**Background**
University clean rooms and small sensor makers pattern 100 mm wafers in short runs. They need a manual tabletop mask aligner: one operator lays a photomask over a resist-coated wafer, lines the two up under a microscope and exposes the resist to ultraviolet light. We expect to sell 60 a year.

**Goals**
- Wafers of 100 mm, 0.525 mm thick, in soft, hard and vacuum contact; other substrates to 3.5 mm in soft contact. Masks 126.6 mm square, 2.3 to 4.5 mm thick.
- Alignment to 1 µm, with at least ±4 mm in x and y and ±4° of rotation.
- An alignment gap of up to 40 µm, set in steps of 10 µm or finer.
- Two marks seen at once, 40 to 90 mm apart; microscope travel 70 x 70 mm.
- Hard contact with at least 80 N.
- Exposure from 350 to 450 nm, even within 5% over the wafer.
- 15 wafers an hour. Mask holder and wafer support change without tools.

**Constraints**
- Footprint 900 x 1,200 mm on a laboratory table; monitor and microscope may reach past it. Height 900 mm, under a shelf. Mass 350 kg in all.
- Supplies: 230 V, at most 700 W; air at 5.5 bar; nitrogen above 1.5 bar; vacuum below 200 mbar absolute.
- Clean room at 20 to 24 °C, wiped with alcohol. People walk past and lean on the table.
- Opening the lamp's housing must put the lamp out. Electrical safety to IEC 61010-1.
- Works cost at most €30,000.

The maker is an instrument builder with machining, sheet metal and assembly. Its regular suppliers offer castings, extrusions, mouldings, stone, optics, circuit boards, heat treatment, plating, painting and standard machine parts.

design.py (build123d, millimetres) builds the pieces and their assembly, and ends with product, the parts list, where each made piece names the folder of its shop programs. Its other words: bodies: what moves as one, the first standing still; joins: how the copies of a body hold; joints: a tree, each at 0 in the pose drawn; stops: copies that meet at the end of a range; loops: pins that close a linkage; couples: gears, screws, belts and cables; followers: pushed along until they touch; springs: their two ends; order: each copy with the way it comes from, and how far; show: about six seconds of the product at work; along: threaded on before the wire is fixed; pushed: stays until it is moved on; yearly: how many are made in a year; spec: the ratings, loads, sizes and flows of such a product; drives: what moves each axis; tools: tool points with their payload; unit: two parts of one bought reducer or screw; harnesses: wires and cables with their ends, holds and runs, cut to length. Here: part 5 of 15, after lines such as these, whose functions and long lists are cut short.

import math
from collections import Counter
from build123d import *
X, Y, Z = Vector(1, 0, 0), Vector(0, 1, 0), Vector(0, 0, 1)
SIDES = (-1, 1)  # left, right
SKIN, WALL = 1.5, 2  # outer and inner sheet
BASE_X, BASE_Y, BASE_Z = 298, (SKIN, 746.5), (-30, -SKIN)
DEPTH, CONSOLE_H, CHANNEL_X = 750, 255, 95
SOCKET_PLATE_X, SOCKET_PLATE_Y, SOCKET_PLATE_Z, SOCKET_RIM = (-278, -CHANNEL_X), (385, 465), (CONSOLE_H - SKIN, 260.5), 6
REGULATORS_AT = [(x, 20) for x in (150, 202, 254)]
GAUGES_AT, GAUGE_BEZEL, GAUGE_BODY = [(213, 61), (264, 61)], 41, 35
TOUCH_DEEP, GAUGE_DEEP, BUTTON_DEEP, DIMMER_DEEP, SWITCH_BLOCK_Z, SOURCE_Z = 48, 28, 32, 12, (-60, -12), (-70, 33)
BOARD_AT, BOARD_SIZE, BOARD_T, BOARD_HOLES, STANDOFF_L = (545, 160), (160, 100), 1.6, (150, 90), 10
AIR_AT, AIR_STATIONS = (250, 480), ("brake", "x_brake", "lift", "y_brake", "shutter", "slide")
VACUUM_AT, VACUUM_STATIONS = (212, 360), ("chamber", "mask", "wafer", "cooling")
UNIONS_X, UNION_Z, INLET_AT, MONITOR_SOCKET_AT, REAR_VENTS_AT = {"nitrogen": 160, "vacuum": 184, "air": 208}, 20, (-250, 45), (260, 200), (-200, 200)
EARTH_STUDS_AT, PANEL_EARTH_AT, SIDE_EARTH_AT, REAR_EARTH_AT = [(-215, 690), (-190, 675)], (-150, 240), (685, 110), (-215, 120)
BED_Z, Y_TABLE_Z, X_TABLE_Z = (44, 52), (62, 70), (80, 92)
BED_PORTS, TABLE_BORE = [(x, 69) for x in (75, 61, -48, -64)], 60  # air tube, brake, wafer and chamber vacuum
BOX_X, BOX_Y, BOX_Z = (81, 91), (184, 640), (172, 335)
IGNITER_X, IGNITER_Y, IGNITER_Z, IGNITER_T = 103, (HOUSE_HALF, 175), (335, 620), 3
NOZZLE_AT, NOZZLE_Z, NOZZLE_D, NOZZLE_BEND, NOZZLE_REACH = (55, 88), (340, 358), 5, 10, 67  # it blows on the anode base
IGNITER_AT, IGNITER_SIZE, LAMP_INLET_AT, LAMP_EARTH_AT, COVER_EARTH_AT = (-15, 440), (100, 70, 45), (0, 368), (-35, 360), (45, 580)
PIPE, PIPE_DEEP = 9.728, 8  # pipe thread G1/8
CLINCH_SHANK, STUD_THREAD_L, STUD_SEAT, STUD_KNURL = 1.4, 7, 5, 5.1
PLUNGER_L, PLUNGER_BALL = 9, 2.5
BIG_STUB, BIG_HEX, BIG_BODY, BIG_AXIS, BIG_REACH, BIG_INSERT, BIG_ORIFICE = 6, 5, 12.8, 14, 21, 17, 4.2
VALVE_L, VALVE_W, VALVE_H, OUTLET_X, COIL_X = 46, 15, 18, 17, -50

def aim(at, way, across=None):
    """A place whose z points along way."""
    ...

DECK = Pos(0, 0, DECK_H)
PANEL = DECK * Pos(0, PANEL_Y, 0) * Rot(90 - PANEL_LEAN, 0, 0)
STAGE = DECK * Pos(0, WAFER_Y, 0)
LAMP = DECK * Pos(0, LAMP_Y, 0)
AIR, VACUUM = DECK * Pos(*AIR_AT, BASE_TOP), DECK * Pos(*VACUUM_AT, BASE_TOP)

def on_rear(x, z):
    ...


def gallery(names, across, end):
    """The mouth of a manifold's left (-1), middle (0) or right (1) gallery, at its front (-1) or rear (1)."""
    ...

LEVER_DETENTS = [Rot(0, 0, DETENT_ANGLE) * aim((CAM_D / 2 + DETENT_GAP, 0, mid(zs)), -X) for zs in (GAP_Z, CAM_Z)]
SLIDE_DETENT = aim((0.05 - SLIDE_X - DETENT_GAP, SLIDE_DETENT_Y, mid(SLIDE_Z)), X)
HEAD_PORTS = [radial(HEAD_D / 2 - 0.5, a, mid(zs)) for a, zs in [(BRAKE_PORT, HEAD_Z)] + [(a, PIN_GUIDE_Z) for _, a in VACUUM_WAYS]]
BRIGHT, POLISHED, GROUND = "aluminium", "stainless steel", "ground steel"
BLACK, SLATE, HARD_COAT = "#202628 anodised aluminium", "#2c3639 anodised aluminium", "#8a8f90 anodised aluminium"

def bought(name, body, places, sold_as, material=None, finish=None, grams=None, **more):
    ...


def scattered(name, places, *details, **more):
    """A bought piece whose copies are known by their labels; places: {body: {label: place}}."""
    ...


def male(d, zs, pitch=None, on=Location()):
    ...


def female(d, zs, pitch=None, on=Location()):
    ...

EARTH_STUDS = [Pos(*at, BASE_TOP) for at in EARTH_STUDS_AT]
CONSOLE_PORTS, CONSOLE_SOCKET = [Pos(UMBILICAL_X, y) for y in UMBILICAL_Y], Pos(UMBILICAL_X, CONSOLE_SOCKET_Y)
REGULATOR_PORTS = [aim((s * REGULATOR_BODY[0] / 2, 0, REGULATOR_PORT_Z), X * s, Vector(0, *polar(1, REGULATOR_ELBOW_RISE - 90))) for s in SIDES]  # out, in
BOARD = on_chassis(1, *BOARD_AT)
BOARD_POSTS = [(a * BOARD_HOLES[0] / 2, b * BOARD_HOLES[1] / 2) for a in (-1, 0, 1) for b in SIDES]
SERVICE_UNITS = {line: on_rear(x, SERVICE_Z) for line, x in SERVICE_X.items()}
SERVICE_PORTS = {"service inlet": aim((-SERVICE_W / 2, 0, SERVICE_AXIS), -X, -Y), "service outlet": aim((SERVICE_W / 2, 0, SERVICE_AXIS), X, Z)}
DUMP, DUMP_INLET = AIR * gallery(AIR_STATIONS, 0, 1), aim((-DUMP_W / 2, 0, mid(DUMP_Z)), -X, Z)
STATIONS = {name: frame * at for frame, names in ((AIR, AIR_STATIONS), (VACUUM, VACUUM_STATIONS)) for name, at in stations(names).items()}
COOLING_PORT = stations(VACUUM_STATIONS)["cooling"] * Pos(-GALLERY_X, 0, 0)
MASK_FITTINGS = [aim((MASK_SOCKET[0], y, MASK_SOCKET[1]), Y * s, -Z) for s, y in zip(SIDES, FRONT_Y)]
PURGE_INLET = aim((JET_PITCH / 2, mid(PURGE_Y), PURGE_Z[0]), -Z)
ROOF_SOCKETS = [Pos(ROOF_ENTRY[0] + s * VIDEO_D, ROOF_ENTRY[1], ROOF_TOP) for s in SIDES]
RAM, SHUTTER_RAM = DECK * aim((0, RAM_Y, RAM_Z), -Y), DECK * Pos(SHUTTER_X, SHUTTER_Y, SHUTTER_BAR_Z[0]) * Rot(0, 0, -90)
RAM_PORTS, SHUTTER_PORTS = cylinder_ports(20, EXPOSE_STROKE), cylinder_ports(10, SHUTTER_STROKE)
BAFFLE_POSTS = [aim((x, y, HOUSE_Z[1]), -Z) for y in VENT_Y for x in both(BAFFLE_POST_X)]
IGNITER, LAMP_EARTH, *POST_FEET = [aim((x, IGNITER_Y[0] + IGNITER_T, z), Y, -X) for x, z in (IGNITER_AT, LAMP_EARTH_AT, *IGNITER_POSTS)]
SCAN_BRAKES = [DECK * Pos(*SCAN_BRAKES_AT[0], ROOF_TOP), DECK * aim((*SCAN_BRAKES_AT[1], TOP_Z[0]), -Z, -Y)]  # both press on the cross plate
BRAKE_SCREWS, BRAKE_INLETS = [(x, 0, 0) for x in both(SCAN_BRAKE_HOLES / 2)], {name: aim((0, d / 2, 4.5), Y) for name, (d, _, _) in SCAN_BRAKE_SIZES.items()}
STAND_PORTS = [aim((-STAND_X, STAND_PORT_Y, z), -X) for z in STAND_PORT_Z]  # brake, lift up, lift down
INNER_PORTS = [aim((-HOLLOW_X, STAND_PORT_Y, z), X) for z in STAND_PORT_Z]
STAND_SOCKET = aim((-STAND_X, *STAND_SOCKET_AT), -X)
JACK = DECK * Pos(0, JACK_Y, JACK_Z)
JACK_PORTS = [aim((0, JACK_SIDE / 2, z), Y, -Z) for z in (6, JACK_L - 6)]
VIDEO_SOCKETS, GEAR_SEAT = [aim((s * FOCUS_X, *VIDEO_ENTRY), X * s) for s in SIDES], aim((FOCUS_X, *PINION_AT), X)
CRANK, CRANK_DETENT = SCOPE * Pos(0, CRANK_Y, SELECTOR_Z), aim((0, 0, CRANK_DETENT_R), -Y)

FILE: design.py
# ---- Detents, fittings, sockets and cable holds of all modules
DETENTS = {"gap detent": ("frame", STAGE * LEVER_DETENTS[0]), "contact detent": ("frame", STAGE * LEVER_DETENTS[1]),
           "slide detent": ("rotor", STAGE * SLIDE_DETENT), "selector detent": ("field selector", CRANK * CRANK_DETENT)}
for case, ball, force, names in (("Heavy ball plunger", "Heavy plunger ball", "12 to 22 N", list(DETENTS)[:1]), ("Ball plunger", "Plunger ball", "4 to 9 N", list(DETENTS)[1:])):
    sold_as = f"ball plunger M4 x 9, slot, steel, with locking patch, {force}"
    scattered(case, {DETENTS[name][0]: {f"{name} plunger": DETENTS[name][1]} for name in names}, sold_as, "mild steel", "blackened steel", 0.67, threads=male(4, (-PLUNGER_L, 0)))
    scattered(ball, {name: {f"{name} ball": DETENTS[name][1]} for name in names}, sold_as, "hardened steel", GROUND, 0.064)


def ports(lines, where, frame, places):
    return {f"{line} {where}": frame * at for line, at in zip(lines, places)}


def outlet(station, side):
    return STATIONS[station] * Pos(side * OUTLET_X, 0, VALVE_H)


BED_LINES, STAND_LINES, REGULATED = ("air tube", "brake", "wafer", "chamber"), ("x brake", "lift", "lowering"), ("purge", "vacuum", "pressure")
REGULATOR_OUTS, REGULATOR_INS = [[Pos(*at) * port for at in REGULATORS_AT] for port in REGULATOR_PORTS]
M5_STUB, PIPE_STUB = male(5, (-3.4, 0)), male(PIPE, (-5, 0))
scattered("Hose barb", {"head": ports(BED_LINES[1:], "on head", STAGE, HEAD_PORTS), "frame": {"purge inlet": STAGE * PURGE_INLET},
                        "exposure unit": {"y brake inlet": SCAN_BRAKES[0] * BRAKE_INLETS["Y scan brake"]}, "manipulator": {"x brake inlet": SCAN_BRAKES[1] * BRAKE_INLETS["X scan brake"]}},
          "hose barb fitting M3, hose 3 x 2", "brass", "nickel", 0.5, threads=male(3, (-3, 0)))
scattered("Bulkhead barb", {"frame": {**ports(BED_LINES, "over bed", STAGE, [Pos(*at, BED_Z[1]) for at in BED_PORTS]), "purge out": PANEL * REGULATOR_OUTS[0],
                                      "y brake valve": outlet("y_brake", -1)}, "manipulator": {"x brake in stand": DECK * INNER_PORTS[0]}},
          "hose barb fitting M5, hose 3 x 2", "brass", "nickel", 1.2, threads=male(5, (-3, 0)))
scattered("Push-in fitting", {
    "frame": {"mask socket": STAGE * MASK_FITTINGS[0], **ports(BED_LINES, "under bed", STAGE, [aim((*at, BED_Z[0]), -Z) for at in BED_PORTS]),
              **ports(STAND_LINES, "on console", DECK, [at * Pos(0, 0, SOCKET_PLATE_Z[1]) for at in CONSOLE_PORTS]),
              **ports(STAND_LINES, "in console", DECK, [at * aim((0, 0, SOCKET_PLATE_Z[0]), -Z) for at in CONSOLE_PORTS]),
              "brake valve": outlet("brake", -1), "x brake valve": outlet("x_brake", -1),
              "chamber valve": outlet("chamber", 1), "mask valve": outlet("mask", 1), "wafer valve": outlet("wafer", -1)},
    "manipulator": {**ports(STAND_LINES, "on stand", DECK, STAND_PORTS), **ports(STAND_LINES[1:], "in stand", DECK, INNER_PORTS[1:]), "lift on jack": JACK * JACK_PORTS[0]}},
    "push-in pneumatic fitting M5, 4 mm tube, straight, 10 bar", "brass", "nickel", 5, threads=M5_STUB)
scattered("Push-in elbow", {
    "frame": {"mask elbow": STAGE * MASK_FITTINGS[1], **ports(REGULATED, "in", PANEL, REGULATOR_INS), **ports(REGULATED[1:], "out", PANEL, REGULATOR_OUTS[1:])},
    "manipulator": {"lowering on jack": JACK * JACK_PORTS[1]},
    "exposure unit": {"open on shutter": SHUTTER_RAM * SHUTTER_PORTS[1] * Rot(0, 0, 90)}},
    "push-in elbow M5, 4 mm tube, swivelling, 10 bar", "PBT", "black plastic", 5, threads=M5_STUB)
scattered("Ram elbow", {"frame": ports(("return", "advance"), "on ram", RAM, [RAM_PORTS[0], RAM_PORTS[1] * Rot(0, 0, -120)])},
          "push-in elbow G1/8, 4 mm tube, swivelling, 10 bar", "PBT", "black plastic", 9, threads=PIPE_STUB)
scattered("Service elbow", {"frame": {**{f"{line} {port}": unit * at for line, unit in SERVICE_UNITS.items() for port, at in SERVICE_PORTS.items()}, "air supply": DUMP * DUMP_INLET}},
          "push-in elbow G1/8, 6 mm tube, swivelling, 10 bar", "PBT", "black plastic", 13, threads=male(PIPE, (-BIG_STUB, 0)))
scattered("Throttle", {"frame": {**{f"{line} valve": outlet(station, s) for station, lines in (("lift", ("lift",)), ("shutter", ("open",)), ("slide", ("advance", "return")))
                                    for s, line in zip(SIDES, lines)}, "cooling valve": VACUUM * COOLING_PORT}},
          "one-way flow control fitting M5, 4 mm tube, straight, 10 bar", "brass", "nickel", 11, threads=M5_STUB)
# The microscope is lowered with 2 bar, 80 N.
scattered("Reducing throttle", {"frame": {"lowering valve": outlet("lift", 1)}},
          "one-way flow control fitting M5 with a pressure reducer fixed at 2 bar, 4 mm tube, straight, 10 bar", "brass", "nickel", 14, threads=M5_STUB)
scattered("Flow switch", {"exposure unit": {"nozzle inlet": LAMP * aim((*NOZZLE_AT, BOX_Z[1]), -Z)}},
          "gas flow switch M5, 4 mm tube, closes above 2 l/min, reed contact 24 V", "brass", "nickel", 14, threads=M5_STUB)
scattered("Push-in branch", {"frame": ports(REGULATED[1:], "branch", PANEL, [aim((*at, -GAUGE_DEEP), -Z) for at in GAUGES_AT])},
          "push-in Y fitting M5, two 4 mm tubes, 10 bar", "PBT", "black plastic", 8, threads=M5_STUB)
scattered("Supply fitting", {"frame": {"nitrogen supply": VACUUM * gallery(VACUUM_STATIONS, -1, 1), "vacuum supply": VACUUM * gallery(VACUUM_STATIONS, 0, 1)}},
          "push-in pneumatic fitting G1/8, 6 mm tube, straight, 10 bar", "brass", "nickel", 9, threads=PIPE_STUB)
scattered("Tap fitting", {"frame": {"nitrogen tap": VACUUM * gallery(VACUUM_STATIONS, -1, -1), "air tap": AIR * gallery(AIR_STATIONS, 0, -1)}},
          "push-in pneumatic fitting G1/8, 4 mm tube, straight, 10 bar", "brass", "nickel", 9, threads=PIPE_STUB)
bought("Silencer", "frame", [AIR * gallery(AIR_STATIONS, s, 1) for s in SIDES] + [VACUUM * gallery(VACUUM_STATIONS, 1, -1)],
       "sintered silencer G1/8", "sintered bronze", "bronze", 9, threads=PIPE_STUB)
bought("Gallery plug", "frame", [AIR * gallery(AIR_STATIONS, s, -1) for s in SIDES] + [VACUUM * gallery(VACUUM_STATIONS, *at) for at in ((0, -1), (1, 1))],
       "screw plug R1/8, taper, hexagon socket, with sealant", "brass", "nickel", 2.6, threads=PIPE_STUB)
scattered("Inlet union", {"frame": {f"{line} union": on_rear(x, UNION_Z) for line, x in UNIONS_X.items()}},
          "push-in bulkhead union M14, 6 mm tube, 10 bar", "brass", "nickel", 24, threads=male(14, (-12, 0), 1))
scattered("Signal socket", {"manipulator": {"stand socket": DECK * STAND_SOCKET},
                            "frame": {"console socket": DECK * CONSOLE_SOCKET * Pos(0, 0, SOCKET_PLATE_Z[1]), "monitor socket": on_rear(*MONITOR_SOCKET_AT)}},
          "circular connector M12 A, 8 pins, screw-in M16, 30 V, 2 A", "brass", "nickel", 16, threads=male(16, (-6, 0), 1.5))
bought("Signal socket nut", "frame", on_rear(*MONITOR_SOCKET_AT) * Pos(0, 0, -WALL - 3), "panel nut M16 x 1.5", "brass", "nickel", 3, threads=female(16, (0, 3), 1.5))
bought("Video socket", ["focus block"] * 2 + ["exposure unit"] * 2, [DECK * at for at in VIDEO_SOCKETS + ROOF_SOCKETS],
       "circular connector M8 A, 4 pins, screw-in M8, 30 V, 3 A", "brass", BLACK, 5, threads=male(8, (-6, 0), 0.5))
scattered("Standoff", {"frame": ports(range(6), "board post", BOARD, [Pos(*at) for at in BOARD_POSTS]), "exposure unit": ports(range(4), "baffle post", LAMP, BAFFLE_POSTS)},
          "hexagon standoff M3 x 10", "brass", "nickel", 2, threads=male(3, (-6, 0)) + female(3, (STANDOFF_L - 8, STANDOFF_L)))
bought("Earth stud", ["frame", "frame", "exposure unit"], [DECK * at for at in EARTH_STUDS] + [LAMP * LAMP_EARTH], "earth stud M4 with nut", "brass", "brass", 4, threads=male(4, (-STUD_THREAD_L, 0)))
# Each sheet round the mains and round the igniter has its own earth: thickness, and the place of its stud
SHEET_EARTHS = {"Left panel": (SKIN, DECK * Pos(*PANEL_EARTH_AT, 0)), "Left wall": (WALL, DECK * aim((-CHANNEL_X - WALL, *SIDE_EARTH_AT), -X)),
                "Left hood": (SKIN, DECK * aim((-BASE_X, *SIDE_EARTH_AT), X)), "Rear panel": (WALL, on_rear(*REAR_EARTH_AT) * aim((0, 0, -WALL), -Z)),
                "Igniter plate": (IGNITER_T, LAMP * aim((-COVER_EARTH_AT[0], IGNITER_Y[0] + IGNITER_T, COVER_EARTH_AT[1]), Y)),
                "Igniter cover": (WALL, LAMP * aim((COVER_EARTH_AT[0], IGNITER_Y[1] - WALL, COVER_EARTH_AT[1]), -Y))}
